**Kick-off memo: pneumatic sprue picker arm**

Moulding plants with injection presses of 60 to 150 tons still have people reaching in for sprues. They want a pneumatic picker arm that takes the sprue from the open mould and drops it beside the press. These plants run and repair their own machines, so jaws, seals, valves and sensors must be replaceable at the press with hand tools. We plan 300 a year.

**Mounting.** It stands on top of the fixed platen. The platen has six 3/8-16 threads in two rows 100 mm apart. In each row they lie 15, 55 and 95 mm behind the platen's face.

**The job**
- Sprues are 4 to 8 mm thick and take up to 50 N to pull. With runners, the load is up to 2 kg.
- The sprue hangs 240 to 300 mm in front of the platen's face and 350 to 500 mm below its top. The plant sets the position for each mould.
- Draw the sprue at least 60 mm back toward the fixed platen before lifting it.
- Lift the jaws above the platen's top before moving sideways.
- Release at least 600 mm to one side of the pick-up point. The plant chooses left or right.
- Spend no more than 3 s in the mould.

**Around the job**
- A crane must be able to change the mould without the picker being unbolted.
- Plant air is 0.5 to 0.88 MPa, and the mains supply is 110 V.
- If air or power fails, a raised arm must not fall into the mould. Nothing may restart by itself.
- The press may close only when the picker reports that it is clear.
- Two people lift it onto the press, so it may weigh 40 kg at most.

Processes and suppliers are open.

**Design reasoning**

**What a stuck sprue does to the arm**

The 2 kg payload is the smaller problem. The worst case is a sprue that will not let go while the arm is deep in the mould and a cylinder keeps pushing. I regulate the air to 0.49–0.64 MPa, rate the forces at 0.5 MPa and check strength at 0.64 MPa.

**Swing over the post, or run along a beam**

A beam that delivers 600 mm to either side is at least 1.2 m long and hangs over the press. An arm that swings about an axis 557 mm above the platen needs no such beam. For the shallowest sprue, the jaws at full reach are 557 + 350 = 907 mm from the axis. A 50° swing then carries them 907 × sin 50° = 695 mm sideways.

The order of axes follows. A frame swings on the post, a carriage kicks along the frame, and a vertical cylinder dives through the carriage. Every motion runs between two ends, so air cylinders do the work without servo drives.

The post is a 75 × 125 × 3.2 mm steel tube. On top, the head turns 90° by hand about a spigot and is clamped by one M16 screw. That clears the mould for the crane, except for hoses. An open-ended 24 mm spanner reaches the screw from the housing's side, in the 22 mm under the swing shaft. A 195 mm ratchet lever would be trapped there. With the head turned it could stand 195 − 130 = 65 mm over the mould, as the pivot lies 130 mm behind the platen's face.

**Changing the swing without moving the pick-up point**

A 40 × 100 mm cylinder swings the frame. Its lower pin is clamped in a slot, and the pin's place sets 50° to 90°, to either side.

A straight slot would spoil the pick-up. With the pin 53 mm off centre, the distance to the upper pin grows by about 5 mm. On a 66 mm lever that tilts the arm 0.075 rad, or 68 mm at the jaws. The slot is therefore an arc of 294 mm radius about the upper pin with the arm plumb, which is the cylinder's closed length.

Returning to plumb, the rod side gives 0.5 × 1,103 mm² = 551 N. At a 68° setting the lever is 66 mm, so 36 N m. At 90° it falls to 32 mm and 18 N m. Two 6205 bearings, 110 mm between centres, carry the shaft. A stalled kick loads each by 201 × 1,163 / 110 = 2.1 kN, against about 7.8 kN static.

**A kick frame that survives a stall**

A 20 mm cylinder with 75 mm stroke moves the carriage on two hardened 16 mm shafts. It pushes toward the fixed platen with 157 N, against the 50 N pull.

At 0.64 MPa a stall gives 201 N, with the jaws up to 1,168 mm below the shafts. Two bushes 110 mm apart then carry 201 × 1,168 / 110 = 2,134 N each. A standard 37 mm bush bears 1,180 N standing and would be overloaded. The left shaft gets two 70 mm bushes, rated 2,350 N. A 50 N pull loads them with 531 N, of 1,230 N running. The right shaft needs only one short bush.

The left shaft lies nearer the left side bar, which takes 183/210 of the moment, 205 N m. Two 8 mm dowels, 34 mm apart, lock each bar to the tower. That is 6 kN per dowel, or about 108 MPa on 7 mm of aluminium, without counting friction.

The kick cylinder's plate and a damper bracket are clamped on the shafts and slide to suit the mould. A pointer and a scale show the place.

**Diving half a metre**

The vertical cylinder has a 25 mm bore, a 16 mm rod and 550 mm stroke. It lifts with 0.5 × 290 mm² = 145 N. Rod, gripper and payload weigh about 4.9 kg, or 48 N. A 20 mm bore with this rod would lift only 57 N, too little to accelerate.

The cylinder's tube is also the height adjustment. It slides 264 mm in a clamp on the carriage. In a stall at the lowest setting, the tube takes 82% of the bending by its stiffness and the hose pipe beside it the rest. At the carriage clamp that is 195 N m on 1,372 mm³, or 142 MPa, about half the yield of 6061-T6.

A 16 mm steel pipe slides beside the rod. It stops the gripper turning and carries the gripper's hose and sensor lead inside. A stopper clamped on the pipe sets the down stroke. Shock absorbers of 50 and 30 mm stroke catch the arm at the bottom and top.

Rod and pipe are slender. At full stroke, 50 N bends them by 50 × 829³ / (3 × 210,000 × 5,715) = 8 mm. The cylinder's tube and the kick shafts bend as well. The arm springs back when the sprue comes free, but the whole bend has still to be worked out. Beyond 75 − 60 = 15 mm, a sprue that holds to the end would need a longer kick.

**Gripping and knowing it**

A 20 mm piston drives a 15° wedge between rollers on two pivoted jaws. After the return spring, (157 − 44) / (2 tan 15°) = 211 N reaches each roller. Levers of 20 and 42 mm turn this into about 100 N at the teeth before friction. I count on 70 N until it is tested. The jaw faces are parallel on an 8 mm sprue and hook under a thinner one.

A reed switch reads a magnet on the piston. The piston stops part way when a sprue is held, so the switch tells a sprue from empty jaws.

**When air or power goes**

A spring pushes a 6 mm pin under the end block when supply pressure falls below about 0.3 MPa. The weight needs 48 / 290 = 0.17 MPa, and the upper absorber's spring also pushes down, so the loaded arm starts to sink at an estimated 0.24 MPa. The pin is out first. The raised arm can settle only 3 mm.

Either stop circuit drops all valve coils. A dump valve vents the manifold, and the swing valve closes in its centre position. A self-holding relay keeps the coils dead until start is pressed. The hand control, with its stop button, is not part of this design. The arm-up and swing-out sensors feed the mould-close contact.

**Three hundred a year**

The tower and swing housing join bores, arms and flats in several directions. Cutting them from solid would turn most of the block into chips, and 300 a year does not justify metal dies. Both are sand cast in A356 with 1.2° basic draft and 2.5 mm machining stock. The side bars are sawn from 6061-T6 flat bar and the blocks and clamps milled from the same alloy, while the lock's bracket and the valve box are laser-cut steel. The rod and side pipe are ground, chromed 42CrMo4.

Bearings, bushes, seals, valves, absorbers and the swing, kick and lock cylinders are bought.

**Hoses that follow three motions**

Tubes leave the valve box in a tied loop behind the head. One bundle follows the tower and the other a duct on the left bar. A guard sleeve bridges to the moving arm. The gripper's line has an estimated 40 mm to spare at its longest reach, to be checked on the first machine.

**Building and repairing it**

The post is welded first, then the housing, shaft, swing cylinder and tower go on. The carriage slides onto the shafts before the end plate closes the frame. The arm cylinder goes in from below, followed by pipe, gripper, valve box and hoses.

Four M4 screws, one air fitting and one plug release the gripper as a closed unit. The valves stand outside the box, each held by two screws. The box cover slides off sideways after four screws.

**Check against the brief**

- **Mounting:** met, with six 11 mm holes on the given pattern.
- **Sprue position:** met. The forward end of the kick can be set from 218 to 331 mm in front of the platen, and the jaws reach 606 mm down.
- **Draw-back:** met, 75 mm once the sprue is free. How far the whole arm bends while 50 N still holds it is to be worked out and tested.
- **Jaws above the platen:** met. For a 500 mm sprue at full stroke, the tips rise 42 mm above it.
- **Sideways release:** met, at least 690 mm to either side, as the gripper hangs 8 mm off centre.
- **2 kg payload:** lifting is met, with an estimated 75 N to spare at the top, where the absorber's spring pushes back, before friction. Swinging is to be tested, hardest at 90° with the arm run out.
- **4 to 8 mm sprues, 50 N pull:** the kick has the force. The teeth's hold is to be tested.
- **3 s in the mould:** estimated 2.2 s, to be tested.
- **Mould change:** not yet met. The 90° turn, with the arm raised and plumb, clears the frame. The hose loop and the lock's own hose then reach over the mould. Before release, a strap on the head must be added to hold both behind the platen's face; its place is to be tried on the first machine.
- **Air and mains:** met at the upper end, since parts ahead of the regulator take 1 MPa, and the power supply runs on 110 V. With only 0.5 MPa from the plant, losses in the regulator and dump valve leave slightly less than the rated forces, which is to be tested.
- **Air or power failure:** met for a raised arm. The lock works only at the top, so a lowered arm, or one on its way up, may sink to its stopper. Whether that is allowed has to be asked of the plants. If not, a pilot-operated check valve must be added at the cylinder's lower port.
- **No restart:** provided in the circuit after a stop or a power failure, to be tested. Missed after an air failure alone, since no pressure switch drops the relay. One must be added between the regulator and the dump valve before release; its setting has to be worked out, as a short dip in plant air will then stop the picker too.
- **Press interlock:** provided in the circuit, to be tested.
- **Mass:** estimated 32 kg, to be weighed.
- **Repair with hand tools:** met for jaws, seals, valves and sensors. The leads are glued into one shrink sleeve at the box, which would have to be remade for each new coil or sensor. So every coil and sensor has a plug on its lead outside the box. Only a torn lead still takes a new sleeve.

The model does not yet have the strap and the pressure switch. Two further weak spots remain. The sprue switch has a narrow magnetic margin and needs careful setting. Its margin has to be measured with 4 and 8 mm sprues before release. The gripper's return spring has an estimated fatigue safety of only 1.2. It must be shot-peened, and its life worked out again.

design.py (build123d, millimetres) builds the pieces and their assembly, and ends with product, the parts list, where each made piece names the folder of its shop programs. Its other words: bodies: what moves as one, the first standing still; joins: how the copies of a body hold; joints: a tree, each at 0 in the pose drawn; stops: copies that meet at the end of a range; loops: pins that close a linkage; followers: pushed along until they touch; springs: their two ends; cables: drawn only; order: each copy with the way it comes from, and how far; show: about six seconds of the product at work; stands: false if it is held, hung or bolted down; mounted: what a wall, door or bench holds; edge: stands at a table's edge; part_of: the larger machine; yearly: how many are made in a year; spec: the ratings, loads, sizes and flows of such a product; drives: what moves each axis; tools: tool points with their payload. Part 1 of 5:

FILE: design.py
"""Swing-type pneumatic sprue picker for moulding machines of 60 to 150 tons.

The post stands on the platen. The head turns on it, the frame swings on the head about y, the carriage kicks
along the frame, and the arm dives through the carriage. On the frame, x runs across it and z along the tower.
"""

import functools
import itertools
import math
from typing import NamedTuple

from build123d import *


UP, DOWN, RIGHT, LEFT, BACK, FRONT = (0, 0, 1), (0, 0, -1), (1, 0, 0), (-1, 0, 0), (0, 1, 0), (0, -1, 0)
SIDES = (-1, 1)
ON_BASE = (Align.CENTER, Align.CENTER, Align.MIN)

# ---------------------------------------------------------------- holes and threads

G18 = 9.73  # pipe thread G1/8, ISO 228
PG7 = 12.5  # gland thread Pg 7, DIN 40430
COARSE = {3: 0.5, 4: 0.7, 5: 0.8, 6: 1, 8: 1.25, 10: 1.5, 16: 2, G18: 0.907, PG7: 1.27}
CLEAR = {3: 3.4, 4: 4.5, 5: 5.5, 6: 6.6, 8: 9, 10: 11, 16: 17}
SUNK_HEAD = 2.24  # ISO 10642: head over thread
DRILL_POINT = 140
LEAD_IN = 0.5  # at the mouth of each fit
TIGHT = 0.02  # by which the seat of a pin or a bearing is under size
JOURNAL = 0.01  # by which a shaft is ground over size for a bearing, k5
TAP_RUN = 3  # pitches of plain hole under a blind thread


class Bore(NamedTuple):
    """A hole that starts at a point and runs the given way: drilled, tapped, reamed, sunk, flat (a counterbore) or seat (a fit)."""

    kind: str
    at: tuple
    way: tuple
    d: float
    depth: float
    blind: bool = False
    fine: float = 0

    @property
    def pitch(self):
        return self.fine or COARSE[self.d]

    @property
    def core(self):
        return round(self.d - self.pitch, 1)

    def point(self, depth):
        return tuple(a + w * depth for a, w in zip(self.at, self.way))


def bores(kind, spots, way, d, depth=0, blind=False, fine=0):
    return [Bore(kind, spot, way, d, depth, blind, fine) for spot in spots]


@functools.cache
def hole_shape(hole):
    """What a hole takes away, from z = 0 upward."""
    rows = [(hole.d, 0), (0, hole.d / 2)] if hole.kind == "sunk" else [(hole.d, 0), (hole.d, hole.depth)]
    if hole.kind in ("seat", "reamed"):
        rows[:1] = [(hole.d + 2 * LEAD_IN, 0), (hole.d, LEAD_IN)]
    if hole.blind and hole.kind == "tapped":
        rows += [(hole.core, hole.depth), (hole.core, hole.depth + TAP_RUN * hole.pitch)]
    if hole.kind != "sunk":
        rows += [(0, rows[-1][1] + hole.blind * rows[-1][0] / 2 / math.tan(math.radians(DRILL_POINT / 2)))]
    with BuildPart() as shape:
        revolve(half_section(rows, [(0, 0)]), Axis.Z)
    return shape.part


def cut_holes(holes):
    """Cuts a table of holes into the piece that is being built, each pattern of like holes at once."""
    for like, pattern in itertools.groupby(holes, lambda hole: hole._replace(at=None, way=None)):
        with Locations(*[Plane(hole.at, z_dir=hole.way) for hole in pattern]):
            add(hole_shape(like), mode=Mode.SUBTRACT)


def half_section(outside, inside=None):
    """The half section of a turned piece, from (diameter, z) points that rise in z."""
    inside = inside or [(0, outside[0][1]), (0, outside[-1][1])]
    with BuildSketch(Plane.XZ) as half:
        Polygon(*[(d / 2, z) for d, z in outside + inside[::-1]], align=None)
    return half.sketch


def plain(d, z0, z1, edge=0.5):
    """A plain diameter, with its ends chamfered; a negative edge suits a bore."""
    return [(d - 2 * edge, z0), (d, z0 + abs(edge)), (d, z1 - abs(edge)), (d - 2 * edge, z1)] if edge else [(d, z0), (d, z1)]


def ring_section(inner, outer, z0, z1):
    return half_section([(outer, z0), (outer, z1)], [(inner, z0), (inner, z1)])


def span(x, y, z, mode=Mode.ADD):
    """A block between the given limits."""
    with Locations((x[0], y[0], z[0])):
        Box(x[1] - x[0], y[1] - y[0], z[1] - z[0], align=Align.MIN, mode=mode)


def panel(plane, x, y, radius=0):
    """A rectangle between the given limits."""
    with BuildSketch(plane) as flat:
        with Locations((sum(x) / 2, sum(y) / 2)):
            RectangleRounded(x[1] - x[0], y[1] - y[0], radius) if radius else Rectangle(x[1] - x[0], y[1] - y[0])
    return flat.sketch


def about(size, middle=0):
    return (middle - size / 2, middle + size / 2)


def groove_outside(grooves, d):
    for root, z, width in grooves:
        revolve(ring_section(root, d, z, z + width), Axis.Z, mode=Mode.SUBTRACT)


def spanner_flats(over, z):
    for s in SIDES:
        span(sorted((s * over / 2, s * over)), about(2 * over), z, Mode.SUBTRACT)


def across(y):
    """The plane square to y, with x and z as its own axes; it looks to the front."""
    return Plane.XZ.offset(-y)


# ---------------------------------------------------------------- axes

AXIS_HEIGHT = 557
SWING, SWING_MOST = 68, 90  # from upright: as it is set, and at most
PIVOT_Y, PIVOT_TURN = 25, 90
TOWER_PIN = 362  # the swing cylinder's upper pin, above the axis
SWING_CYL_Y, SWING_CYL_SHUT, SWING_STROKE = -70, 294, 100
SLOT_HALF_ANGLE = 19
KICK_IN, KICK_OUT = 40, 35  # from the carriage's place as drawn
ARM_Y, ARM_STROKE = -290, 550
PIPE_X, TUBE_X, HOSE_X = -8, 30, -52
WEDGE_STROKE, LOCK_STROKE = 16.4, 7


def slot_angle(swing):
    """Where the adjusting pin stands in its slot, so that the cylinder's full stroke gives this swing."""
    chord, long = 2 * TOWER_PIN * math.sin(math.radians(swing / 2)), SWING_CYL_SHUT + SWING_STROKE
    return math.degrees(math.acos((chord**2 + SWING_CYL_SHUT**2 - long**2) / (2 * chord * SWING_CYL_SHUT))) - (90 - swing / 2)


def in_slot(angle):
    return (-SWING_CYL_SHUT * math.sin(math.radians(angle)), TOWER_PIN - SWING_CYL_SHUT * math.cos(math.radians(angle)))


# ---------------------------------------------------------------- post

FOOT_W, FOOT_Y, FOOT_T, FOOT_R = 125, (-105, 90), 15, 8
PLATEN_ROWS, PLATEN_FROM_EDGE = 100, (15, 55, 95)  # the platen's pattern for 3/8-16 UNC bolts
FOOT_HOLES = bores("drilled", [(s * PLATEN_ROWS / 2, FOOT_Y[0] + y, FOOT_T) for s in SIDES for y in PLATEN_FROM_EDGE], DOWN, CLEAR[10], FOOT_T)
FOOT_VENT = 30
POST_W, POST_D, POST_WALL, POST_R, POST_L = 75, 125, 3.2, 7, 467
TOP_W, TOP_Y, TOP_T, TOP_R = 148, (-70, 99), 15, 10
POST_TOP = FOOT_T + POST_L + TOP_T
DUMP_AT, DUMP_SCREWS = (8, POST_D / 2, 315), [(s * 16, 15) for s in SIDES]  # the dump valve stands behind the post
REGULATOR_AT, REGULATOR_SCREWS = (12, POST_D / 2, 160), [(s * 15, -14) for s in SIDES]  # the filter-regulator stands under the dump valve
POST_CLIP_AT = (-20, POST_D / 2, 440)  # for the cable of the hand control
POST_SCREWS = [Vector(at) + (x, 0, z) for at, screws in ((DUMP_AT, DUMP_SCREWS), (REGULATOR_AT, REGULATOR_SCREWS)) for x, z in screws]
POST_HOLES = bores("tapped", [(x, y, z - FOOT_T) for x, y, z in (POST_CLIP_AT, *POST_SCREWS)], FRONT, 4, POST_WALL)
STOP_PIN_D, STOP_PIN_L, STOP_OFFSET = 10, 26, 63  # the stop stands as far beside the pivot as behind it
SPIGOT_D, SPIGOT_H, BOSS_D, BOSS_H = 30, 12, 42, 18
SPIGOT_HOLE = 30.4
TOP_HOLES = bores("reamed", [(STOP_OFFSET, PIVOT_Y + STOP_OFFSET, TOP_T)], DOWN, STOP_PIN_D - TIGHT, TOP_T)
BOSS_OUTSIDE = [
    (BOSS_D - 2, -TOP_T - BOSS_H), (BOSS_D, 1 - TOP_T - BOSS_H), (BOSS_D, -TOP_T), (SPIGOT_D - 0.06, -TOP_T), (SPIGOT_D - 0.06, SPIGOT_H - 1),
    (SPIGOT_D - 2.06, SPIGOT_H),
]
BOSS_HOLES = bores("tapped", [(0, 0, SPIGOT_H)], DOWN, 16, SPIGOT_H + TOP_T + BOSS_H)
WASHER_D, WASHER_T = 40, 8
WASHER_OUTSIDE = plain(WASHER_D, 0, WASHER_T)
WASHER_HOLES = bores("drilled", [(0, 0, WASHER_T)], DOWN, CLEAR[16], WASHER_T)


def make_foot():
    with BuildPart() as foot:
        extrude(panel(Plane.XY, about(FOOT_W), FOOT_Y, FOOT_R), FOOT_T)
        Hole(FOOT_VENT / 2)
        cut_holes(FOOT_HOLES)
    return foot.part


def make_post_tube():
    with BuildPart() as tube:
        with BuildSketch():
            RectangleRounded(POST_W, POST_D, POST_R)
            RectangleRounded(POST_W - 2 * POST_WALL, POST_D - 2 * POST_WALL, POST_R - POST_WALL, mode=Mode.SUBTRACT)
        extrude(amount=POST_L)
        cut_holes(POST_HOLES)
    return tube.part


def make_top_plate():
    with BuildPart() as plate:
        extrude(panel(Plane.XY, about(TOP_W), TOP_Y, TOP_R), TOP_T)
        with Locations((0, PIVOT_Y)):
            Hole(SPIGOT_HOLE / 2)
        cut_holes(TOP_HOLES)
    return plate.part


def make_pivot_boss():
    with BuildPart() as boss:
        revolve(half_section(BOSS_OUTSIDE), Axis.Z)
        cut_holes(BOSS_HOLES)
    return boss.part


def make_clamp_washer():
    with BuildPart() as washer:
        revolve(half_section(WASHER_OUTSIDE), Axis.Z)
        cut_holes(WASHER_HOLES)
    return washer.part


# ---------------------------------------------------------------- swing housing; its origin is on the swing axis, over the post

DRAFT, STOCK = 1.2, 2.5
HOUSING_W, HOUSING_Y, HOUSING_TOP = 138, (-35, PIVOT_Y + STOP_OFFSET - STOP_PIN_D / 2), 35
SOLE = POST_TOP - AXIS_HEIGHT
SOLE_T, SOLE_FRONT = 14, -68
WALL_BACK, ROOF_FROM = -23, -18
WINDOW_Y, WINDOW_Z, CAST_R = (WALL_BACK, 75), (SOLE + SOLE_T + 2, 0), 5
ROOM_W, ROOM_TOP = 116, 26
HORN_W, HORN_FACE, HORN_BACK, NECK_R = 32, -41, -24.5, 12
SLOT_W, TRACK_W = 10.1, 23  # the slot guides the adjusting pin, so that the pick-up point stays when the swing is reset
BARREL_D, BARREL_FACE, REAR_BARREL_Y = 72, -59, 56
BEARING_ID, BEARING_OD, BEARING_W = 25, 52, 15  # 6205
FRONT_BEARING_Y, REAR_BEARING_Y = -52, 58
BIG_GROOVE_D, BIG_GROOVE_W = 55, 2.15  # DIN 472
BIG_GROOVES = (FRONT_BEARING_Y - BIG_GROOVE_W, FRONT_BEARING_Y + BEARING_W)
ACCESS_D = 42
BOX_SCREWS = [(-36, 16), (36, 16), (20, 69)]
HOUSING_HOLES = [
    Bore("seat", (0, PIVOT_Y, SOLE), UP, SPIGOT_D, SOLE_T + 2),
    Bore("flat", (0, PIVOT_Y, HOUSING_TOP), DOWN, ACCESS_D, HOUSING_TOP - SOLE - SOLE_T),
    *[Bore("tapped", (x, y, HOUSING_TOP), DOWN, 5, HOUSING_TOP - ROOM_TOP + 0.5, y > REAR_BARREL_Y) for x, y in BOX_SCREWS],
    Bore("seat", (0, BARREL_FACE, 0), BACK, BEARING_OD, WALL_BACK - BARREL_FACE + CAST_R),  # H7; two circlips locate this bearing
    Bore("seat", (0, HOUSING_Y[1], 0), FRONT, BEARING_OD, HOUSING_Y[1] - REAR_BARREL_Y + 1),  # H7; this one floats
]


def slot_outline(y, width):
    """The curved slot and the horn round it: an arc about the tower's pin with the arm upright."""
    with BuildSketch(across(y)) as slot:
        with BuildLine():
            CenterArc((0, TOWER_PIN), SWING_CYL_SHUT, 270 - SLOT_HALF_ANGLE, 2 * SLOT_HALF_ANGLE)
        SlotArc(slot.pending_edges[0], width)
    return slot.sketch


@functools.cache
def housing_outside():
    """The casting's skin, with stock on sole, roof, back, barrel and horn. It parts at the front wall's face."""
    parting, rear = across(HOUSING_Y[0]), HOUSING_Y[1] + STOCK
    lean = (rear - HOUSING_Y[0]) * math.tan(math.radians(DRAFT))
    low, high = SOLE - STOCK - lean, HOUSING_TOP + STOCK + lean
    with BuildSketch(parting) as wall:
        add(slot_outline(0, HORN_W).rotate(Axis.X, -90))
        with Locations((0, low)):
            Rectangle(HOUSING_W, TOWER_PIN - SWING_CYL_SHUT - low, align=(Align.CENTER, Align.MIN))
        fillet(wall.vertices().filter_by(lambda v: abs(abs(v.X) - HOUSING_W / 2) < 0.01 and v.Y > 0), NECK_R)
    with BuildPart() as casting:
        extrude(panel(parting, about(HOUSING_W), (low, high)), HOUSING_Y[0] - rear, taper=DRAFT)
        extrude(wall.sketch, HOUSING_Y[0] - WALL_BACK, taper=DRAFT)
        extrude(slot_outline(HOUSING_Y[0], HORN_W), HOUSING_Y[0] - HORN_FACE + STOCK, taper=2 * DRAFT)
        extrude(panel(parting, about(HOUSING_W), (low, SOLE + SOLE_T)), HOUSING_Y[0] - SOLE_FRONT, taper=DRAFT)
        with BuildSketch(parting) as barrel:
            Circle(BARREL_D / 2)
        extrude(amount=HOUSING_Y[0] - BARREL_FACE + STOCK, taper=3 * DRAFT)
        fillet(casting.edges().filter_by(GeomType.CIRCLE).filter_by(lambda e: abs(e.radius - BARREL_D / 2) < 0.01), CAST_R - 1)
    return casting.part


@functools.cache
def housing_room():
    """The core: the window from side to side, and the room under the roof."""
    with BuildPart() as room:
        extrude(panel(Plane.YZ, WINDOW_Y, (WINDOW_Z[0], ROOM_TOP), CAST_R), ROOM_W / 2, both=True)
        extrude(panel(Plane.YZ, WINDOW_Y, WINDOW_Z, CAST_R), HOUSING_W / 2 + 1, both=True)
        with BuildSketch(across(REAR_BARREL_Y)):
            Circle(BARREL_D / 2 - 2)
        extrude(amount=REAR_BARREL_Y - HOUSING_Y[1], mode=Mode.SUBTRACT)
    return room.part


def make_swing_housing():
    wide, high = about(2 * HOUSING_W), TOWER_PIN - SWING_CYL_SHUT + 2 * HORN_W
    with BuildPart() as housing:
        add(housing_outside())
        add(housing_room(), mode=Mode.SUBTRACT)
        span(wide, wide, (SOLE - 10, SOLE), Mode.SUBTRACT)
        span(wide, (ROOF_FROM, HOUSING_W), (HOUSING_TOP, high), Mode.SUBTRACT)
        span(wide, (HOUSING_Y[1], HOUSING_W), (SOLE, high), Mode.SUBTRACT)
        span(wide, (SOLE_FRONT, BARREL_FACE), about(BARREL_D), Mode.SUBTRACT)
        span(wide, (SOLE_FRONT, HORN_FACE), (BARREL_D / 2 + CAST_R, high), Mode.SUBTRACT)
        extrude(slot_outline(HORN_FACE, SLOT_W), HORN_FACE - WALL_BACK, mode=Mode.SUBTRACT)
        extrude(slot_outline(HORN_BACK, TRACK_W), HORN_BACK - WALL_BACK, mode=Mode.SUBTRACT)  # the washer's track
        cut_holes(HOUSING_HOLES)
        for y in BIG_GROOVES:
            with BuildSketch(across(y)):
                Circle(BIG_GROOVE_D / 2)
            extrude(amount=-BIG_GROOVE_W, mode=Mode.SUBTRACT)
    return housing.part


# ---------------------------------------------------------------- swing shaft; its z runs to the back from the tower's hub

FRAME_BACK = -95
HUB_L, COLLAR_D, COLLAR_L, SHOULDER_D = 49, 50, 34, 32
SHAFT_SEAT, SHAFT_NUT_FROM = FRONT_BEARING_Y - FRAME_BACK, REAR_BEARING_Y + BEARING_W - FRAME_BACK
SHAFT_END, SHAFT_PITCH = SHAFT_NUT_FROM + 10, 1.5
KEY_W, KEY_H, KEY_L, KEY_SUNK, KEY_AT = 8, 7, 32, 4, -24  # DIN 6885
HUB_KEYWAY = 15.8
TAB_W, TAB_SUNK, TAB_L = 5, 2, 13  # for the lock washer MB5
FRONT_JOURNAL, REAR_JOURNAL = (SHAFT_SEAT, SHAFT_SEAT + BEARING_W), (SHAFT_NUT_FROM - BEARING_W, SHAFT_NUT_FROM)
SHAFT_JOURNALS = [
    *plain(BEARING_ID + JOURNAL, *FRONT_JOURNAL, 0), *plain(BEARING_ID - 0.2, FRONT_JOURNAL[1] + 1, REAR_JOURNAL[0] - 1, 0),
    *plain(BEARING_ID, *REAR_JOURNAL, 0),  # js5, to pass through the front bearing; the nut clamps this ring
]
SHAFT_OUTSIDE = [
    (BEARING_ID - 2.02, 1 - HUB_L), (BEARING_ID - 0.02, 2 - HUB_L), (BEARING_ID - 0.02, 0), *plain(COLLAR_D, 0, COLLAR_L, 1), (SHOULDER_D, COLLAR_L),
    (SHOULDER_D, SHAFT_SEAT), *SHAFT_JOURNALS, (BEARING_ID, SHAFT_END - 1.2), (BEARING_ID - 2.4, SHAFT_END),
]
SHAFT_THREAD = (BEARING_ID, SHAFT_PITCH, SHAFT_END, SHAFT_NUT_FROM)
SHAFT_HOLES = bores("tapped", [(0, 0, 1 - HUB_L)], UP, 8, 19, blind=True)
SPACER_L = REAR_BEARING_Y - FRONT_BEARING_Y - BEARING_W
SPACER_OUTSIDE, SPACER_BORE = plain(SHOULDER_D, 0, SPACER_L), 26
END_WASHER_D, END_WASHER_T = 34, 7
END_WASHER_OUTSIDE = plain(END_WASHER_D, 0, END_WASHER_T, 1)
END_WASHER_HOLES = [Bore("drilled", (0, 0, END_WASHER_T), DOWN, CLEAR[8], END_WASHER_T), Bore("sunk", (0, 0, END_WASHER_T), DOWN, 8 * SUNK_HEAD, 0)]


def make_swing_shaft():
    with BuildPart() as shaft:
        revolve(half_section(SHAFT_OUTSIDE), Axis.Z)
        cut_holes(SHAFT_HOLES)
        for middle, length, width, sunk in ((KEY_AT, KEY_L, KEY_W, KEY_SUNK), (SHAFT_END, 2 * TAB_L, TAB_W, TAB_SUNK)):
            with BuildSketch(Plane.YZ.offset(BEARING_ID / 2 - sunk)):
                with Locations((0, middle)):
                    SlotOverall(length, width, rotation=90)
            extrude(amount=sunk, mode=Mode.SUBTRACT)
    return shaft.part


def make_bearing_spacer():
    with BuildPart() as spacer:
        revolve(half_section(SPACER_OUTSIDE, plain(SPACER_BORE, 0, SPACER_L, 0)), Axis.Z)
    return spacer.part


def make_end_washer():
    with BuildPart() as washer:
        revolve(half_section(END_WASHER_OUTSIDE), Axis.Z)
        cut_holes(END_WASHER_HOLES)
    return washer.part


# ---------------------------------------------------------------- tower; its origin is on the swing axis, in its parting plane

FRAME_W, FRAME_H, FRAME_FRONT, BAR_T = 220, 50, -560, 10
INNER_W = FRAME_W - 2 * BAR_T
TOWER_Y = -120
BEAM_Y, HUB_BACK = (-25, 23), FRAME_BACK - TOWER_Y
HUB_D, HUB_SPOT = 48, 36
KICK_SHAFT_D, KICK_SHAFT_X, KICK_Z, KICK_SEAT = 16, 78, 5, 20
BAR_SCREWS_REAR = [(TOWER_Y + y, z) for y in (-14, 14) for z in (-14, 14)]
# Two dowels lock each side bar against a stalled kick with the jaws at their lowest: 205 N m / 34 = 6 kN each, 110 MPa in the bar, without friction.
BAR_DOWELS, DOWEL_D, DOWEL_L, DOWEL_IN = [(TOWER_Y, z) for z in about(34)], 8, 20, 13  # m6, in H7 seats of the tower
TOWER_ROWS = [  # z, half width, half depth; the first five blend the tower into its beam
    (20, 70, 22.5), (25.5, 65, 22.5), (27.5, 60.5, 21.7), (31, 57.5, 21.2), (36, 55.5, 21), (105, 48, 19), (155, 35.5, 17), (255, 21.5, 14), (356, 14.5, 11.5),
]
FLUTE_ROWS = [(38, 30, 21.5), (46, 36, 17.5), (105, 31, 15.5), (155, 19, 13.5), (255, 8.5, 11.5), (315, 4, 11), (325, 3, 13)]  # z, half width, floor
POCKET_ROWS = [(40, 38, 22), (46, 37, 1), (105, 31, 1), (155, 19, 1), (235, 8, 1), (262, 7, 15)]
TOWER_R = 5
M6_WASHER, M10_WASHER, M12_WASHER = (6.4, 12, 1.6), (10.5, 20, 2), (13, 24, 2.5)  # ISO 7089
EYE_ROOM = 20  # the swing cylinder's eye runs between a washer and its pin's head
HEAD_W, HEAD_Y = 32, (-12.5, SWING_CYL_Y - EYE_ROOM / 2 - M12_WASHER[2] - TOWER_Y)
CYL_PIN_D, CYL_PIN_IN, CYL_PIN_SCREW_Y = 12, 32, 12  # the pin is let into the tower's head, and a set screw stands in its groove
HEAD_BACK, HEAD_BOSS_D = 24, 26  # a round boss, which the cylinder's cap clears at every tilt
BEAM_POCKET_X, BEAM_POCKET_Z, BEAM_POCKET_DEPTH = (30, 62), about(30), 22
HOLDER_FACE, HOLDER_Z, HOLDER_SCREWS = -14, (328, 366), [(3, 336), (3, 348)]
CLIP_FLATS, CLIP_FLAT_W, CLIP_SCREW_Y = [(-31, 172), (-19, 272)], 12, 4  # x, z
TOWER_HOLES = [
    Bore("flat", (0, BEAM_Y[0] - 1, 0), BACK, HUB_SPOT, HUB_BACK - HUB_L - BEAM_Y[0] + 1),
    Bore("seat", (0, HUB_BACK, 0), FRONT, BEARING_ID, HUB_L),
    *bores("seat", [(s * KICK_SHAFT_X, BEAM_Y[0], KICK_Z) for s in SIDES], BACK, KICK_SHAFT_D, KICK_SEAT),
    *bores("drilled", [(s * KICK_SHAFT_X, BEAM_Y[1], KICK_Z) for s in SIDES], FRONT, CLEAR[8], BEAM_Y[1] - BEAM_Y[0] - KICK_SEAT),
    *bores("flat", [(s * KICK_SHAFT_X, BEAM_Y[1], KICK_Z) for s in SIDES], FRONT, 15, 9),
    Bore("seat", (0, HEAD_Y[1], TOWER_PIN), FRONT, CYL_PIN_D, CYL_PIN_IN + 1),
    *[Bore("tapped", (s * INNER_W / 2, y - TOWER_Y, z), (-s, 0, 0), 6, 12, True) for s in SIDES for y, z in BAR_SCREWS_REAR],
    *[Bore("seat", (s * INNER_W / 2, y - TOWER_Y, z), (-s, 0, 0), DOWEL_D, DOWEL_IN) for s in SIDES for y, z in BAR_DOWELS],
    *bores("tapped", [(HOLDER_FACE, y, z) for y, z in HOLDER_SCREWS], RIGHT, 4, 10, blind=True),
    *bores("tapped", [(x, CLIP_SCREW_Y, z) for x, z in CLIP_FLATS], RIGHT, 4, 7.5, blind=True),
    Bore("tapped", (0, CYL_PIN_SCREW_Y, TOWER_PIN + HEAD_W / 2), DOWN, 5, (HEAD_W - CYL_PIN_D) / 2 + 1),
]
CYL_PIN_OUT, CYL_PIN_HEAD = M12_WASHER[2] + EYE_ROOM, (18, 6)  # z counts from the tower's face
CYL_PIN_OUTSIDE = [
    (CYL_PIN_D - 2.02, -CYL_PIN_IN), (CYL_PIN_D - 0.02, 1 - CYL_PIN_IN), (CYL_PIN_D - 0.02, CYL_PIN_OUT),
    *plain(CYL_PIN_HEAD[0], CYL_PIN_OUT, CYL_PIN_OUT + CYL_PIN_HEAD[1]),
]
CYL_PIN_GROOVE = (10, CYL_PIN_SCREW_Y - HEAD_Y[1] - 2.6, 5.2)  # diameter, start, width


def tower_section(z, half_w, half_d):
    narrow = half_w - half_d * math.tan(math.radians(2 * DRAFT))
    with BuildSketch(Plane.XY.offset(z)) as section:
        Polygon((half_w, 0), (narrow, half_d), (-narrow, half_d), (-half_w, 0), (-narrow, -half_d), (narrow, -half_d), align=None)
        fillet(section.vertices().filter_by(lambda v: abs(v.Y) > 1), TOWER_R)
    return section.sketch


def hollow_section(z, half_w, floor, mouth, flare, radius):
    """A hollow in the tower's face: its floor, and walls that flare toward its mouth."""
    wide = half_w + flare * abs(mouth - floor)
    with BuildSketch(Plane.XY.offset(z)) as section:
        Polygon((half_w, floor), (wide, mouth), (-wide, mouth), (-half_w, floor), align=None)
        fillet(section.vertices().filter_by(lambda v: abs(v.Y - floor) < 0.01), radius)
    return section.sketch


@functools.cache
def tower_casting():
    """The casting, with stock on the beam's ends, the hub and the head."""
    with BuildPart() as casting:
        for y in BEAM_Y:
            extrude(panel(Plane.XZ, about(INNER_W + 2 * STOCK + 1), about(FRAME_H), CAST_R), -y, taper=DRAFT)
        fillet(casting.faces().filter_by(Plane.XZ).edges(), CAST_R - 2)
        with BuildSketch(across(BEAM_Y[1] - CAST_R)):
            Circle(HUB_D / 2)
        extrude(amount=BEAM_Y[1] - CAST_R - HUB_BACK - STOCK, taper=2 * DRAFT)
        loft([tower_section(*row) for row in TOWER_ROWS], ruled=True)
        for y in (HEAD_Y[0], HEAD_BACK):
            extrude(panel(Plane.XZ, about(HEAD_W), about(HEAD_W, TOWER_PIN), 8), -y, taper=DRAFT)
        with BuildSketch(across(HEAD_BACK)):
            with Locations((0, TOWER_PIN)):
                Circle(HEAD_BOSS_D / 2)
        extrude(amount=HEAD_BACK - HEAD_Y[1] - STOCK, taper=DRAFT)
        loft([hollow_section(z, w, -floor, -26, 1.2, 5) for z, w, floor in FLUTE_ROWS], ruled=True, mode=Mode.SUBTRACT)
        loft([hollow_section(z, w, floor, 28, 0.1, 4) for z, w, floor in POCKET_ROWS], ruled=True, mode=Mode.SUBTRACT)
        for s in SIDES:
            with BuildPart(mode=Mode.SUBTRACT) as pocket:
                extrude(panel(across(BEAM_Y[1]), sorted(s * x for x in BEAM_POCKET_X), BEAM_POCKET_Z, 7), BEAM_POCKET_DEPTH, taper=3 * DRAFT)
                fillet(pocket.faces().sort_by(Axis.Y)[0].edges(), CAST_R - 1)
    return casting.part


def make_tower():
    deep = about(4 * FRAME_H)
    with BuildPart() as tower:
        add(tower_casting())
        for s in SIDES:
            span(sorted((s * INNER_W / 2, s * FRAME_W)), deep, deep, Mode.SUBTRACT)
        span(deep, (HUB_BACK, FRAME_H), about(FRAME_H), Mode.SUBTRACT)
        span(deep, (HEAD_Y[1], FRAME_H), about(2 * HEAD_W, TOWER_PIN), Mode.SUBTRACT)
        span((-FRAME_H, HOLDER_FACE), deep, (HOLDER_Z[0] - 1, TOWER_PIN + HEAD_W), Mode.SUBTRACT)
        for x, z in CLIP_FLATS:
            span((-FRAME_H, x), deep, about(CLIP_FLAT_W, z), Mode.SUBTRACT)
        cut_holes(TOWER_HOLES)
        span(about(KEY_W), about(2 * FRAME_H), (0, HUB_KEYWAY), Mode.SUBTRACT)
    return tower.part


def make_swing_cylinder_pin():
    with BuildPart() as pin:
        revolve(half_section(CYL_PIN_OUTSIDE), Axis.Z)
        groove_outside([CYL_PIN_GROOVE], CYL_PIN_HEAD[0])
    return pin.part


SLEEVE_D, SLIT = 12, 1.5
HOLDER_X, HOLDER_Y, SLEEVE_AT, HOSE_AT = (-40, HOLDER_FACE), (-27, 9), (-30, -9), (-21, -20)
HOLDER_HOLES = [
    Bore("drilled", (*SLEEVE_AT, HOLDER_Z[1]), DOWN, SLEEVE_D, HOLDER_Z[1] - HOLDER_Z[0]),
    Bore("drilled", (*HOSE_AT, HOLDER_Z[1]), DOWN, 6.5, HOLDER_Z[1] - HOLDER_Z[0]),
    *bores("drilled", [(HOLDER_X[0], y, z) for y, z in HOLDER_SCREWS], RIGHT, CLEAR[4], HOLDER_X[1] - HOLDER_X[0]),
]


def make_sleeve_holder():
    with BuildPart() as holder:
        extrude(panel(Plane.XY.offset(HOLDER_Z[0]), HOLDER_X, HOLDER_Y, 2), HOLDER_Z[1] - HOLDER_Z[0])
        cut_holes(HOLDER_HOLES)
        span(about(SLIT, SLEEVE_AT[0]), (SLEEVE_AT[1], HOLDER_Y[1]), HOLDER_Z, Mode.SUBTRACT)  # its two screws pinch the sleeve
    return holder.part


# ---------------------------------------------------------------- swing cylinder's foot: adjusting pin and rod eye

EYE_ID, EYE_OD, EYE_W = 10, 30, 9  # 6200
PIN_JOURNAL = EYE_ID - 0.01  # g6: the bearings are pressed into the eye only, and keep their clearance
PIN_SEAT = SWING_CYL_Y + EYE_W - HORN_FACE
PIN_COLLAR_D, PIN_COLLAR_L, PIN_FLATS, PIN_RIM, PIN_SHANK = 24, 17, 19, 5, 30
PIN_END = PIN_SEAT - 2 * EYE_W - 3
PIN_OUTSIDE = [
    (EYE_ID - 1, PIN_END), (PIN_JOURNAL, PIN_END + 0.5), (PIN_JOURNAL, PIN_SEAT), (15, PIN_SEAT), (15, -PIN_COLLAR_L),
    *plain(PIN_COLLAR_D, -PIN_COLLAR_L, 0), (10, 0), (10, PIN_SHANK - 1), (8, PIN_SHANK),
]
PIN_GROOVE = (9.6, PIN_SEAT - 2 * EYE_W - 1.1, 1.1)  # DIN 471: diameter, start, width
PIN_THREAD = (10, COARSE[10], PIN_SHANK, 13)
ROD_EYE_D, ROD_EYE_T, ROD_EYE_L, SWING_ROD_D = 42, 22, 46, 14
ROD_EYE_HOLES = [
    Bore("seat", (0, -ROD_EYE_T / 2, 0), BACK, EYE_OD - TIGHT, ROD_EYE_T / 2 + EYE_W),
    Bore("flat", (0, -ROD_EYE_T / 2, 0), BACK, EYE_OD - 4, ROD_EYE_T),
    Bore("tapped", (0, 0, ROD_EYE_L), DOWN, SWING_ROD_D, 17, True, 1.5),
]


def make_adjusting_pin():
    with BuildPart() as pin:
        revolve(half_section(PIN_OUTSIDE), Axis.Z)
        groove_outside([PIN_GROOVE], 2 * EYE_ID)
        spanner_flats(PIN_FLATS, (-PIN_COLLAR_L, -PIN_RIM))
    return pin.part


def make_rod_eye():
    with BuildPart() as eye:
        with BuildSketch(Plane.XZ) as outline:
            Circle(ROD_EYE_D / 2)
            Rectangle(ROD_EYE_T, ROD_EYE_L, align=(Align.CENTER, Align.MIN))
            fillet(outline.vertices().filter_by(lambda v: 1 < v.Y < ROD_EYE_D / 2), 8)
        extrude(amount=ROD_EYE_T / 2, both=True)
        cut_holes(ROD_EYE_HOLES)
    return eye.part


# ---------------------------------------------------------------- kick frame

END_T, END_SEAT = 16, 4
NOTCH_W, NOTCH_FLOOR, NOTCH_R = 44, -12, 12
FRONT_DAMPER_X, KEY_HOLE_D = -43, 16
BAR_SCREWS_FRONT = [(FRAME_FRONT + END_T / 2, z) for z in (-17, 17)]
DUCT_W, DUCT_H, DUCT_WALL, DUCT_Y, DUCT_Z = 25, 35, 2, (-430, -145), 6
DUCT_SCREWS = (DUCT_Y[0] + 12, DUCT_Y[1] - 12)
BAR_SCREWS = BAR_SCREWS_REAR + BAR_SCREWS_FRONT


def bar_holes(side):
    """From the inner face of the bar on this side; the dowels' seats are blind."""
    screws, dowels = ([(-side * BAR_T / 2, y - FRAME_BACK, z) for y, z in spots] for spots in (BAR_SCREWS, BAR_DOWELS))
    return bores("drilled", screws, (side, 0, 0), CLEAR[6], BAR_T) + bores("seat", dowels, (side, 0, 0), DOWEL_D + 0.03, DOWEL_L - DOWEL_IN + 0.5)


SCALE_BAR_HOLES = bar_holes(1)
DUCT_BAR_HOLES = bar_holes(-1) + [
    Bore(kind, (BAR_T / 2, y - FRAME_BACK, DUCT_Z), LEFT, d, BAR_T) for y in DUCT_SCREWS for kind, d in (("drilled", CLEAR[3]), ("sunk", 3 * SUNK_HEAD))
]
DUCT_HOLES = bores("drilled", [(DUCT_W / 2, y - DUCT_Y[0], 0) for y in DUCT_SCREWS], LEFT, CLEAR[3], DUCT_WALL)
END_HOLES = [
    *[Bore(kind, (s * KICK_SHAFT_X, 0, KICK_Z), BACK, d, END_T) for kind, d in (("drilled", CLEAR[8]), ("sunk", 8 * SUNK_HEAD)) for s in SIDES],
    *bores("seat", [(s * KICK_SHAFT_X, END_T, KICK_Z) for s in SIDES], FRONT, KICK_SHAFT_D, END_SEAT),
    Bore("drilled", (FRONT_DAMPER_X, 0, KICK_Z), BACK, KEY_HOLE_D, END_T),
    *[Bore("tapped", (s * INNER_W / 2, y - FRAME_FRONT, z), (-s, 0, 0), 6, 12, True) for s in SIDES for y, z in BAR_SCREWS_FRONT],
]
KICK_SHAFT_Y = (FRAME_FRONT + END_T - END_SEAT, TOWER_Y + BEAM_Y[0] + KICK_SEAT)
KICK_SHAFT_L = KICK_SHAFT_Y[1] - KICK_SHAFT_Y[0]
KICK_SHAFT_OUTSIDE = plain(KICK_SHAFT_D - 0.01, 0, KICK_SHAFT_L, 1)
KICK_SHAFT_HOLES = [Bore("tapped", (0, 0, 0), UP, 8, 19, True), Bore("tapped", (0, 0, KICK_SHAFT_L), DOWN, 8, 19, True)]
SCALE_Y, SCALE_Z, SCALE_T = (-545, -141), (4, 22), 0.8
TICK_PITCH, TICK_W, TICK_DEPTH, TICK_MARGIN = 5, 0.4, 0.3, 2
SCALE_L, SCALE_H = SCALE_Y[1] - SCALE_Y[0], SCALE_Z[1] - SCALE_Z[0]
TICKS = [(SCALE_L - TICK_MARGIN - k * TICK_PITCH, 3.5 if k % 2 else 6 if k % 10 else 9) for k in range((SCALE_L - TICK_MARGIN) // TICK_PITCH + 1)]  # place, length


def side_bar(holes):
    with BuildPart() as bar:
        span(about(BAR_T), (FRAME_FRONT - FRAME_BACK, 0), about(FRAME_H))
        cut_holes(holes)
    return bar.part


def make_scale_bar():
    return side_bar(SCALE_BAR_HOLES)


def make_duct_bar():
    return side_bar(DUCT_BAR_HOLES)


def make_end_plate():
    with BuildPart() as plate:
        span(about(INNER_W), (0, END_T), about(FRAME_H))
        extrude(panel(Plane.XZ, about(NOTCH_W), (NOTCH_FLOOR, FRAME_H), NOTCH_R), -END_T, mode=Mode.SUBTRACT)
        cut_holes(END_HOLES)
    return plate.part


def make_kick_shaft():
    with BuildPart() as shaft:
        revolve(half_section(KICK_SHAFT_OUTSIDE), Axis.Z)
        cut_holes(KICK_SHAFT_HOLES)
    return shaft.part


def make_duct():
    with BuildPart() as duct:
        with BuildSketch(Plane.XZ):
            Rectangle(DUCT_W, DUCT_H)
            Rectangle(DUCT_W - 2 * DUCT_WALL, DUCT_H - 2 * DUCT_WALL, mode=Mode.SUBTRACT)
        extrude(amount=DUCT_Y[0] - DUCT_Y[1])
        cut_holes(DUCT_HOLES)
    return duct.part


def make_scale():
    with BuildPart() as strip:
        span((0, SCALE_L), (0, SCALE_H), (0, SCALE_T))
        with BuildSketch(Plane.XY.offset(SCALE_T)):
            for x, length in TICKS:
                with Locations((x, SCALE_H - 1)):
                    Rectangle(TICK_W, length, align=(Align.CENTER, Align.MAX))
        extrude(amount=-TICK_DEPTH, mode=Mode.SUBTRACT)
    return strip.part


# ---------------------------------------------------------------- kick plate and damper bracket, both clamped on the shafts

CLAMP_T = 16
KICK_PLATE_W, KICK_PLATE_Y, KICK_PLATE_Z, PINCH_X = 196, -426, (-20, 20), 92
KICK_NOSE_D, SMALL_DAMPER_D, BIG_DAMPER_D, FINE = 20, 14, 20, 1.5


def pinch(xs, head, slit, tip):
    """The holes of upright M5 screws across a slit."""
    way = DOWN if head > tip else UP
    return bores(
        "drilled", [(x, CLAMP_T / 2, head) for x in xs], way, CLEAR[5], abs(head - slit),
    ) + bores("tapped", [(x, CLAMP_T / 2, slit) for x in xs], way, 5, abs(slit - tip))


KICK_PLATE_HOLES = [
    *bores("reamed", [(s * KICK_SHAFT_X, 0, KICK_Z) for s in SIDES], BACK, KICK_SHAFT_D, CLAMP_T),
    Bore("drilled", (0, 0, KICK_Z), BACK, KICK_NOSE_D + 0.2, CLAMP_T),
    Bore("tapped", (FRONT_DAMPER_X, 0, KICK_Z), BACK, SMALL_DAMPER_D, CLAMP_T, fine=FINE),
    *pinch(about(2 * PINCH_X), KICK_PLATE_Z[1], KICK_Z, KICK_PLATE_Z[0]),
]
BRACKET_Y, BRACKET_W, BRACKET_EAR, BRACKET_Z, REAR_DAMPER_Z = -192, 26, -28, (-15, 13), 33  # sizes from the shaft's axis
BRACKET_PINCH_X = -20
BRACKET_HOLES = [
    Bore("reamed", (0, 0, 0), BACK, KICK_SHAFT_D, CLAMP_T),
    Bore("tapped", (0, 0, REAR_DAMPER_Z), BACK, SMALL_DAMPER_D, CLAMP_T, fine=FINE),
    *pinch([BRACKET_PINCH_X], BRACKET_Z[0], 0, BRACKET_Z[1]),
]


def make_kick_plate():
    with BuildPart() as plate:
        extrude(panel(Plane.XZ, about(KICK_PLATE_W), KICK_PLATE_Z), -CLAMP_T)
        cut_holes(KICK_PLATE_HOLES)
        for s in SIDES:
            span(sorted((s * KICK_SHAFT_X, s * KICK_PLATE_W)), (0, CLAMP_T), about(SLIT, KICK_Z), Mode.SUBTRACT)
    return plate.part


def make_damper_bracket():
    with BuildPart() as bracket:
        with BuildSketch(Plane.XZ) as outline:
            with Locations((BRACKET_EAR, BRACKET_Z[0])):
                Rectangle(BRACKET_W / 2 - BRACKET_EAR, BRACKET_Z[1] - BRACKET_Z[0], align=Align.MIN)
            Rectangle(BRACKET_W, REAR_DAMPER_Z, align=(Align.CENTER, Align.MIN))
            with Locations((0, REAR_DAMPER_Z)):
                Circle(BRACKET_W / 2)
            fillet(outline.vertices().filter_by(lambda v: v.Y < BRACKET_Z[1] + 1 and (v.X, v.Y) != (-BRACKET_W / 2, BRACKET_Z[1])), 2.5)
            fillet(outline.vertices().sort_by_distance((-BRACKET_W / 2, BRACKET_Z[1], 0))[0], 4.5)
        extrude(amount=-CLAMP_T)
        cut_holes(BRACKET_HOLES)
        span((BRACKET_EAR, 0), (0, CLAMP_T), about(SLIT), Mode.SUBTRACT)
    return bracket.part


# ---------------------------------------------------------------- carriage; its origin is on the swing axis, in the arm's plane

TUBE_OD, TUBE_BORE, ROD_D, PIPE_OD, HOSE_OD = 30, 25, 16, 16, 20
CARRIAGE_W, CARRIAGE_L, CARRIAGE_Z = 196, 82, (-16, 26)
SADDLE_X, SADDLE_D, SADDLE_TOP, SADDLE_GAP = (-78, 58), 22, 56, 1
LUG_X, LUG_T, LUG_TOP = about(24, KICK_SHAFT_X), 14, 48
DAMPER_Y, DOWN_DAMPER_X, UP_DAMPER_X = 27, -24, 6
WAY_X, WAY_Y, WAY_R = (-38, 4.5), (-14, 44), 6.5  # side pipe, stopper and down damper pass through the carriage at every height
BAY_X, BAY_Y, BAY_TOP = (-41, 18), (10, WAY_Y[1]), 15  # room for the up damper and the down damper's nut
BRIDGE_X, BRIDGE_BACK, CARRIAGE_R = 30, 54, 8.5  # the wall behind them
RECESS_X, RECESS_Y, RECESS_TOP = (WAY_X[0], 52), (-22, 18), CARRIAGE_Z[0] + 6.5  # room for the guide block's plate at the highest setting
BUSH_OD, BUSH_L, LONG_BUSH_L = 28, 37, 70  # ball bushes 16 x 28 x 37 and 16 x 28 x 70
# The two long bushes of the left shaft bear a stalled kick with the jaws at their lowest: 201 N x 1168 / 110 = 2130 N each, of 2350 N standing.
# A sprue that takes 50 N to pull asks 530 N of them, of 1230 N running.
PAIR_PITCH, PAIR_FRONT, PAIR_RIM, PAIR_W, PAIR_WAY = 110, -83, 3, 38, 22  # each bush lies between a shoulder and a circlip
PAIR_L = PAIR_PITCH + LONG_BUSH_L + 2 * PAIR_RIM
PAIR_MOUTHS = [((-KICK_SHAFT_X, PAIR_FRONT, KICK_Z), BACK), ((-KICK_SHAFT_X, PAIR_FRONT + PAIR_L, KICK_Z), FRONT)]
SMALL_GROOVE_D, SMALL_GROOVE_W = 29.4, 1.3  # DIN 472
BUSH_CLIPS = [  # the ends of the bushes, and the ways out
    ((-KICK_SHAFT_X, PAIR_FRONT + PAIR_RIM, KICK_Z), FRONT), ((-KICK_SHAFT_X, PAIR_FRONT + PAIR_L - PAIR_RIM, KICK_Z), BACK),
    ((KICK_SHAFT_X, -BUSH_L / 2, KICK_Z), FRONT), ((KICK_SHAFT_X, BUSH_L / 2, KICK_Z), BACK),
]
CLAMP_SCREWS = [(x, (CARRIAGE_Z[1] + SADDLE_TOP) / 2) for x in (-71, 10, 51)]
POINTER_SCREWS = [(93, -16), (93, -4)]
ARM_SEATS = [(TUBE_X, TUBE_OD), (HOSE_X, HOSE_OD)]
KICK_ROD_D = 8
CARRIAGE_HOLES = [
    Bore("drilled", *PAIR_MOUTHS[0], PAIR_WAY, PAIR_L),
    *[Bore("seat", at, way, BUSH_OD, PAIR_RIM + LONG_BUSH_L) for at, way in PAIR_MOUTHS],
    Bore("seat", (KICK_SHAFT_X, -CARRIAGE_L / 2, KICK_Z), BACK, BUSH_OD, CARRIAGE_L),
    *[Bore("seat", (x, 0, SADDLE_TOP), DOWN, d, SADDLE_TOP - CARRIAGE_Z[1]) for x, d in ARM_SEATS],
    *[Bore("flat", (x, 0, CARRIAGE_Z[0]), UP, d + 0.6, CARRIAGE_Z[1] - CARRIAGE_Z[0]) for x, d in ARM_SEATS],
    Bore("tapped", (0, -CARRIAGE_L / 2, KICK_Z), BACK, KICK_ROD_D, 15, True),
    *bores("tapped", [(x, SADDLE_GAP / 2, z) for x, z in CLAMP_SCREWS], BACK, 5, SADDLE_D - SADDLE_GAP / 2),
    *bores("tapped", [(x, y, CARRIAGE_Z[1]) for x, y in POINTER_SCREWS], DOWN, 3, 6, blind=True),
]
CLAMP_HOLES = bores("drilled", [(x, -SADDLE_D, z) for x, z in CLAMP_SCREWS], BACK, CLEAR[5], SADDLE_D - SADDLE_GAP / 2)
CLAMP_Z = (CARRIAGE_Z[1] + 0.5, SADDLE_TOP)
POINTER_T, POINTER_X, POINTER_W, POINTER_DROP, POINTER_TIP = 1.2, (88, 113.2), 20, 11, 5
POINTER_Y = sum(y for _, y in POINTER_SCREWS) / 2


def make_carriage():
    with BuildPart() as carriage:
        with BuildSketch(Plane.XY.offset(CARRIAGE_Z[0])) as outline:
            left, back = -CARRIAGE_W / 2, CARRIAGE_L / 2
            add(panel(Plane.XY, about(CARRIAGE_W), about(CARRIAGE_L)))
            add(panel(Plane.XY, (left, left + PAIR_W), (PAIR_FRONT, PAIR_FRONT + PAIR_L)))
            add(panel(Plane.XY, (left, BRIDGE_X), (0, BRIDGE_BACK)))
            inner_corners = (left + PAIR_W, -back), (left + PAIR_W, BRIDGE_BACK), (BRIDGE_X, back)
            fillet([outline.vertices().sort_by_distance(corner)[0] for corner in inner_corners], CARRIAGE_R)
        extrude(amount=CARRIAGE_Z[1] - CARRIAGE_Z[0])
        span(SADDLE_X, (SADDLE_GAP / 2, SADDLE_D), (CARRIAGE_Z[1], SADDLE_TOP))
        span(LUG_X, (CARRIAGE_L / 2 - LUG_T, CARRIAGE_L / 2), (CARRIAGE_Z[1], LUG_TOP))
        extrude(panel(Plane.XY, WAY_X, WAY_Y, WAY_R), SADDLE_TOP, both=True, mode=Mode.SUBTRACT)
        extrude(panel(Plane.XY.offset(BAY_TOP), BAY_X, BAY_Y, WAY_R), CARRIAGE_Z[0] - BAY_TOP, mode=Mode.SUBTRACT)
        extrude(panel(Plane.XY.offset(RECESS_TOP), RECESS_X, RECESS_Y, WAY_R), CARRIAGE_Z[0] - RECESS_TOP, mode=Mode.SUBTRACT)
        cut_holes(CARRIAGE_HOLES)
        with Locations(*[Plane(at, z_dir=way) for at, way in BUSH_CLIPS]):
            Cylinder(SMALL_GROOVE_D / 2, SMALL_GROOVE_W, align=ON_BASE, mode=Mode.SUBTRACT)
    return carriage.part


def make_arm_clamp():
    with BuildPart() as clamp:
        span(SADDLE_X, (-SADDLE_D, -SADDLE_GAP / 2), CLAMP_Z)
        for x, d in ARM_SEATS:
            with Locations((x, 0, SADDLE_TOP)):
                Hole(d / 2)
        extrude(panel(Plane.XY, WAY_X, WAY_Y, WAY_R), SADDLE_TOP, mode=Mode.SUBTRACT)
        cut_holes(CLAMP_HOLES)
    return clamp.part


def make_pointer():
    t, (x0, x1) = POINTER_T, POINTER_X
    with BuildPart() as pointer:
        with BuildSketch(Plane.XZ) as side:
            Polygon((x0, 0), (x1 - t, 0), (x1 - t, -POINTER_DROP), (x1, -POINTER_DROP), (x1, t), (x0, t), align=None)
            fillet(side.vertices().filter_by(lambda v: abs(v.X - x1 + t) + abs(v.Y) < 0.01), t)
            fillet(side.vertices().filter_by(lambda v: abs(v.X - x1) + abs(v.Y - t) < 0.01), 2 * t)
        extrude(amount=POINTER_W / 2, both=True)
        with BuildSketch(Plane.YZ.offset(x1)):
            for s in SIDES:
                Polygon((s * POINTER_W / 2, POINTER_TIP - POINTER_DROP), (s * POINTER_W / 2, -POINTER_DROP), (s, -POINTER_DROP), align=None)
        extrude(amount=-t, mode=Mode.SUBTRACT)
        cut_holes(bores("drilled", [(x, y - POINTER_Y, t) for x, y in POINTER_SCREWS], DOWN, CLEAR[3], t))
    return pointer.part


# ---------------------------------------------------------------- guide block; its origin is in its top face

GUIDE_TOP, GUIDE_H, GUIDE_X, GUIDE_Y = -59, 54, (-38, 50), (-20, 41)
WING_X, WING_H, WING_BACK, WING_PINCH_X = -98, 23, 14, -74
# A slit jaw of the block clamps the tube on its plain wall, and the thread lies at the far end of that seat. A stalled kick bends the tube by
# 145 N m at the mouth (106 MPa, no notch) and by 35 N m at most at the first turn (35 MPa, 105 with its notch); a 50 N pull by a quarter of that.
TUBE_SEAT, TUBE_IN, TUBE_PITCH, TUBE_NOSE_D, TUBE_NOSE_L = 21, 36, 1, 28.5, 8  # the tube is screwed down on a shoulder by hand, then clamped
JAW_SLIT_X, JAW_SAW_D, JAW_SAW_AT, TUBE_PINCH = 35, 63, (64.5, 15), (21, -10)  # the saw that frees the jaw from below, and y and z of its screw
CHAMBER_DEPTH, GLAND_THREAD_D = 43, 24
TUBE_GROOVE = (31.8, -33, 2.7)  # for an O-ring 28 x 2 on the tube's nose, beyond the thread: diameter, floor, width
GLAND_RECESS = (28.2, 1.5)
PIPE_BUSH_OD, PIPE_BUSH_L = 18, 15
PORT_Y, PORT_Z = -13.5, -40
LOCK_SCREWS = [(20, -33), (33, -33)]
GUIDE_PLATE_X, GUIDE_PLATE_Y, GUIDE_PLATE_T, GUIDE_PLATE_SCREWS = (-36, GUIDE_X[1]), (GUIDE_Y[0], 10), 6, [(-27, -11), (8, -11)]
GUIDE_PLATE_NOTCHES = [(PIPE_X, PIPE_BUSH_OD + 1), (TUBE_X, TUBE_OD + 1)]  # x, width; open to the back

GUIDE_PLATE_HOLES = [
    Bore(kind, (x, y, GUIDE_PLATE_T), DOWN, d, GUIDE_PLATE_T) for kind, d in (("drilled", CLEAR[4]), ("sunk", 4 * SUNK_HEAD)) for x, y in GUIDE_PLATE_SCREWS
]
GUIDE_HOLES = [
    Bore("seat", (TUBE_X, 0, 0), DOWN, TUBE_OD + 0.05, TUBE_SEAT),  # the tap passes clear
    Bore("flat", (TUBE_X, 0, 0), DOWN, TUBE_OD - TUBE_PITCH, TUBE_IN),
    Bore("flat", (TUBE_X, 0, 0), DOWN, TUBE_BORE, CHAMBER_DEPTH),
    Bore("tapped", (TUBE_X, 0, -TUBE_SEAT), DOWN, TUBE_OD, TUBE_IN - TUBE_SEAT - TUBE_NOSE_L + 0.5, fine=TUBE_PITCH),
    Bore("tapped", (TUBE_X, 0, -CHAMBER_DEPTH), DOWN, GLAND_THREAD_D, GUIDE_H - CHAMBER_DEPTH, fine=FINE),
    Bore("flat", (TUBE_X, 0, -GUIDE_H), UP, *GLAND_RECESS),
    Bore("reamed", (PIPE_X, 0, 0), DOWN, PIPE_BUSH_OD, GUIDE_H),
    Bore("reamed", (HOSE_X, 0, 0), DOWN, HOSE_OD, WING_H),
    *bores("tapped", [(x, DAMPER_Y, 0) for x in (DOWN_DAMPER_X, UP_DAMPER_X)], DOWN, BIG_DAMPER_D, GUIDE_H, fine=FINE),
    Bore("tapped", (GUIDE_X[0], PORT_Y, PORT_Z), RIGHT, G18, 8, True),
    Bore("drilled", (GUIDE_X[0], PORT_Y, PORT_Z), RIGHT, 6, TUBE_X - GUIDE_X[0] + 2, True),
    *bores("tapped", [(GUIDE_X[1], y, z) for y, z in LOCK_SCREWS], LEFT, 5, 9, blind=True),
    *bores("tapped", [(x, y, 0) for x, y in GUIDE_PLATE_SCREWS], DOWN, 4, 7.5, blind=True),
    Bore("drilled", (GUIDE_X[1], *TUBE_PINCH), LEFT, CLEAR[6], GUIDE_X[1] - JAW_SLIT_X),
    Bore("tapped", (JAW_SLIT_X, *TUBE_PINCH), LEFT, 6, 11.5, True),
    Bore("drilled", (WING_PINCH_X, WING_BACK, -WING_H / 2), FRONT, CLEAR[5], WING_BACK),
    Bore("tapped", (WING_PINCH_X, 0, -WING_H / 2), FRONT, 5, -GUIDE_Y[0]),
]


def make_guide_block():
    with BuildPart() as block:
        span(GUIDE_X, GUIDE_Y, (-GUIDE_H, 0))
        span((WING_X, GUIDE_X[0]), (GUIDE_Y[0], WING_BACK), (-WING_H, 0))
        fillet(block.edges().filter_by(Axis.Z).filter_by(lambda e: abs(e.center().X - GUIDE_X[0]) + abs(e.center().Y - WING_BACK) < 0.01), 8.5)
        cut_holes(GUIDE_HOLES)
        with Locations((TUBE_X, 0, TUBE_GROOVE[1])):
            Cylinder(TUBE_GROOVE[0] / 2, TUBE_GROOVE[2], align=ON_BASE, mode=Mode.SUBTRACT)
        span((WING_X, HOSE_X), about(SLIT), (-WING_H, 0), Mode.SUBTRACT)
        span(about(SLIT, JAW_SLIT_X), (0, GUIDE_Y[1]), (SLIT / 2 - TUBE_SEAT, 0), Mode.SUBTRACT)
        with BuildSketch(Plane.XY.offset(-TUBE_SEAT)):
            SlotCenterPoint((JAW_SAW_AT[0], GUIDE_Y[1]), JAW_SAW_AT, JAW_SAW_D)
        extrude(amount=SLIT, mode=Mode.SUBTRACT)
    return block.part


def make_guide_plate():
    with BuildPart() as plate:
        with BuildSketch() as outline:
            add(panel(Plane.XY, GUIDE_PLATE_X, GUIDE_PLATE_Y, 2))
            for x, width in GUIDE_PLATE_NOTCHES:
                SlotCenterPoint((x, GUIDE_PLATE_Y[1]), (x, 0), width, mode=Mode.SUBTRACT)
        extrude(amount=GUIDE_PLATE_T)
        cut_holes(GUIDE_PLATE_HOLES)
    return plate.part


# ---------------------------------------------------------------- main cylinder

TUBE_Z = (GUIDE_TOP - TUBE_IN, 580)
TUBE_L = TUBE_Z[1] - TUBE_Z[0]
CAP_THREAD_D, CAP_PITCH, CAP_THREAD_L, CAP_H, CAP_IN = 27, 1, 8, 8, 22
TUBE_OUTSIDE = [(TUBE_NOSE_D - 1, 0), (TUBE_NOSE_D, 1.5), (TUBE_NOSE_D, TUBE_NOSE_L), (TUBE_OD, TUBE_NOSE_L + 0.75), (TUBE_OD, TUBE_L)]
TUBE_INSIDE = [
    (TUBE_BORE, 0), (TUBE_BORE, TUBE_L - CAP_THREAD_L - 5), (CAP_THREAD_D - CAP_PITCH, TUBE_L - CAP_THREAD_L - 3.5),
    (CAP_THREAD_D - CAP_PITCH, TUBE_L - CAP_THREAD_L - 1.5), (CAP_THREAD_D, TUBE_L - CAP_THREAD_L - 1.5), (CAP_THREAD_D, TUBE_L),
]
TUBE_THREAD = (TUBE_OD, TUBE_PITCH, TUBE_NOSE_L, TUBE_IN - TUBE_SEAT + 1.5 * TUBE_PITCH)
TUBE_CAP_THREAD = (CAP_THREAD_D, CAP_PITCH, TUBE_L, TUBE_L - CAP_THREAD_L - 1.5)
SEAL_ROOT, SEAL_GROOVE_W = 20.8, 3.3  # for an O-ring 21 x 2.5
CAP_OUTSIDE = [
    (TUBE_BORE - 1.2, -CAP_IN), (TUBE_BORE - 0.2, 0.5 - CAP_IN), (TUBE_BORE - 0.2, -CAP_THREAD_L - 1), (CAP_THREAD_D, -CAP_THREAD_L), (CAP_THREAD_D, 0),
    (TUBE_OD, 0), (TUBE_OD, CAP_H - 1), (TUBE_OD - 2, CAP_H),
]
CAP_GROOVES = [(SEAL_ROOT, 3 - CAP_IN, SEAL_GROOVE_W), (CAP_THREAD_D - 2, -2, 2)]
CAP_THREAD = (CAP_THREAD_D, CAP_PITCH, -CAP_THREAD_L - 1, -2)
CAP_FLATS, CAP_FLATS_H = 27, 5
CAP_HOLES = [Bore("tapped", (0, 0, CAP_H), DOWN, G18, 8, True), Bore("drilled", (0, 0, CAP_H), DOWN, 5, CAP_H + CAP_IN), Bore("flat", (0, 0, -CAP_IN), UP, 17, 13)]
BUMPER_OD, BUMPER_T = 23, 4
PISTON_L, PISTON_HUB, PISTON_STUB_D = 32, 3, 8
PISTON_Z = TUBE_Z[1] - CAP_IN - BUMPER_T - PISTON_L
PISTON_OUTSIDE = [*plain(TUBE_BORE - 0.4, 0, PISTON_L), (ROD_D, PISTON_L), (ROD_D, PISTON_L + PISTON_HUB)]
WEAR_RING_ID, WEAR_RING_L = 22, 8
CUP_ID, CUP_H, CUP_GROOVE_W = 19, 3.25, 3.5  # pneumatic U-cups 25 x 19, heel to heel, with grease between them
PISTON_GROOVES = [
    (CUP_ID, 4, CUP_GROOVE_W), (WEAR_RING_ID, (PISTON_L - WEAR_RING_L) / 2 - 0.1, WEAR_RING_L + 0.2), (CUP_ID, PISTON_L - 4 - CUP_GROOVE_W, CUP_GROOVE_W),
]
PISTON_RECESS = (11.8, 1.15)  # for an O-ring 8 x 1.5
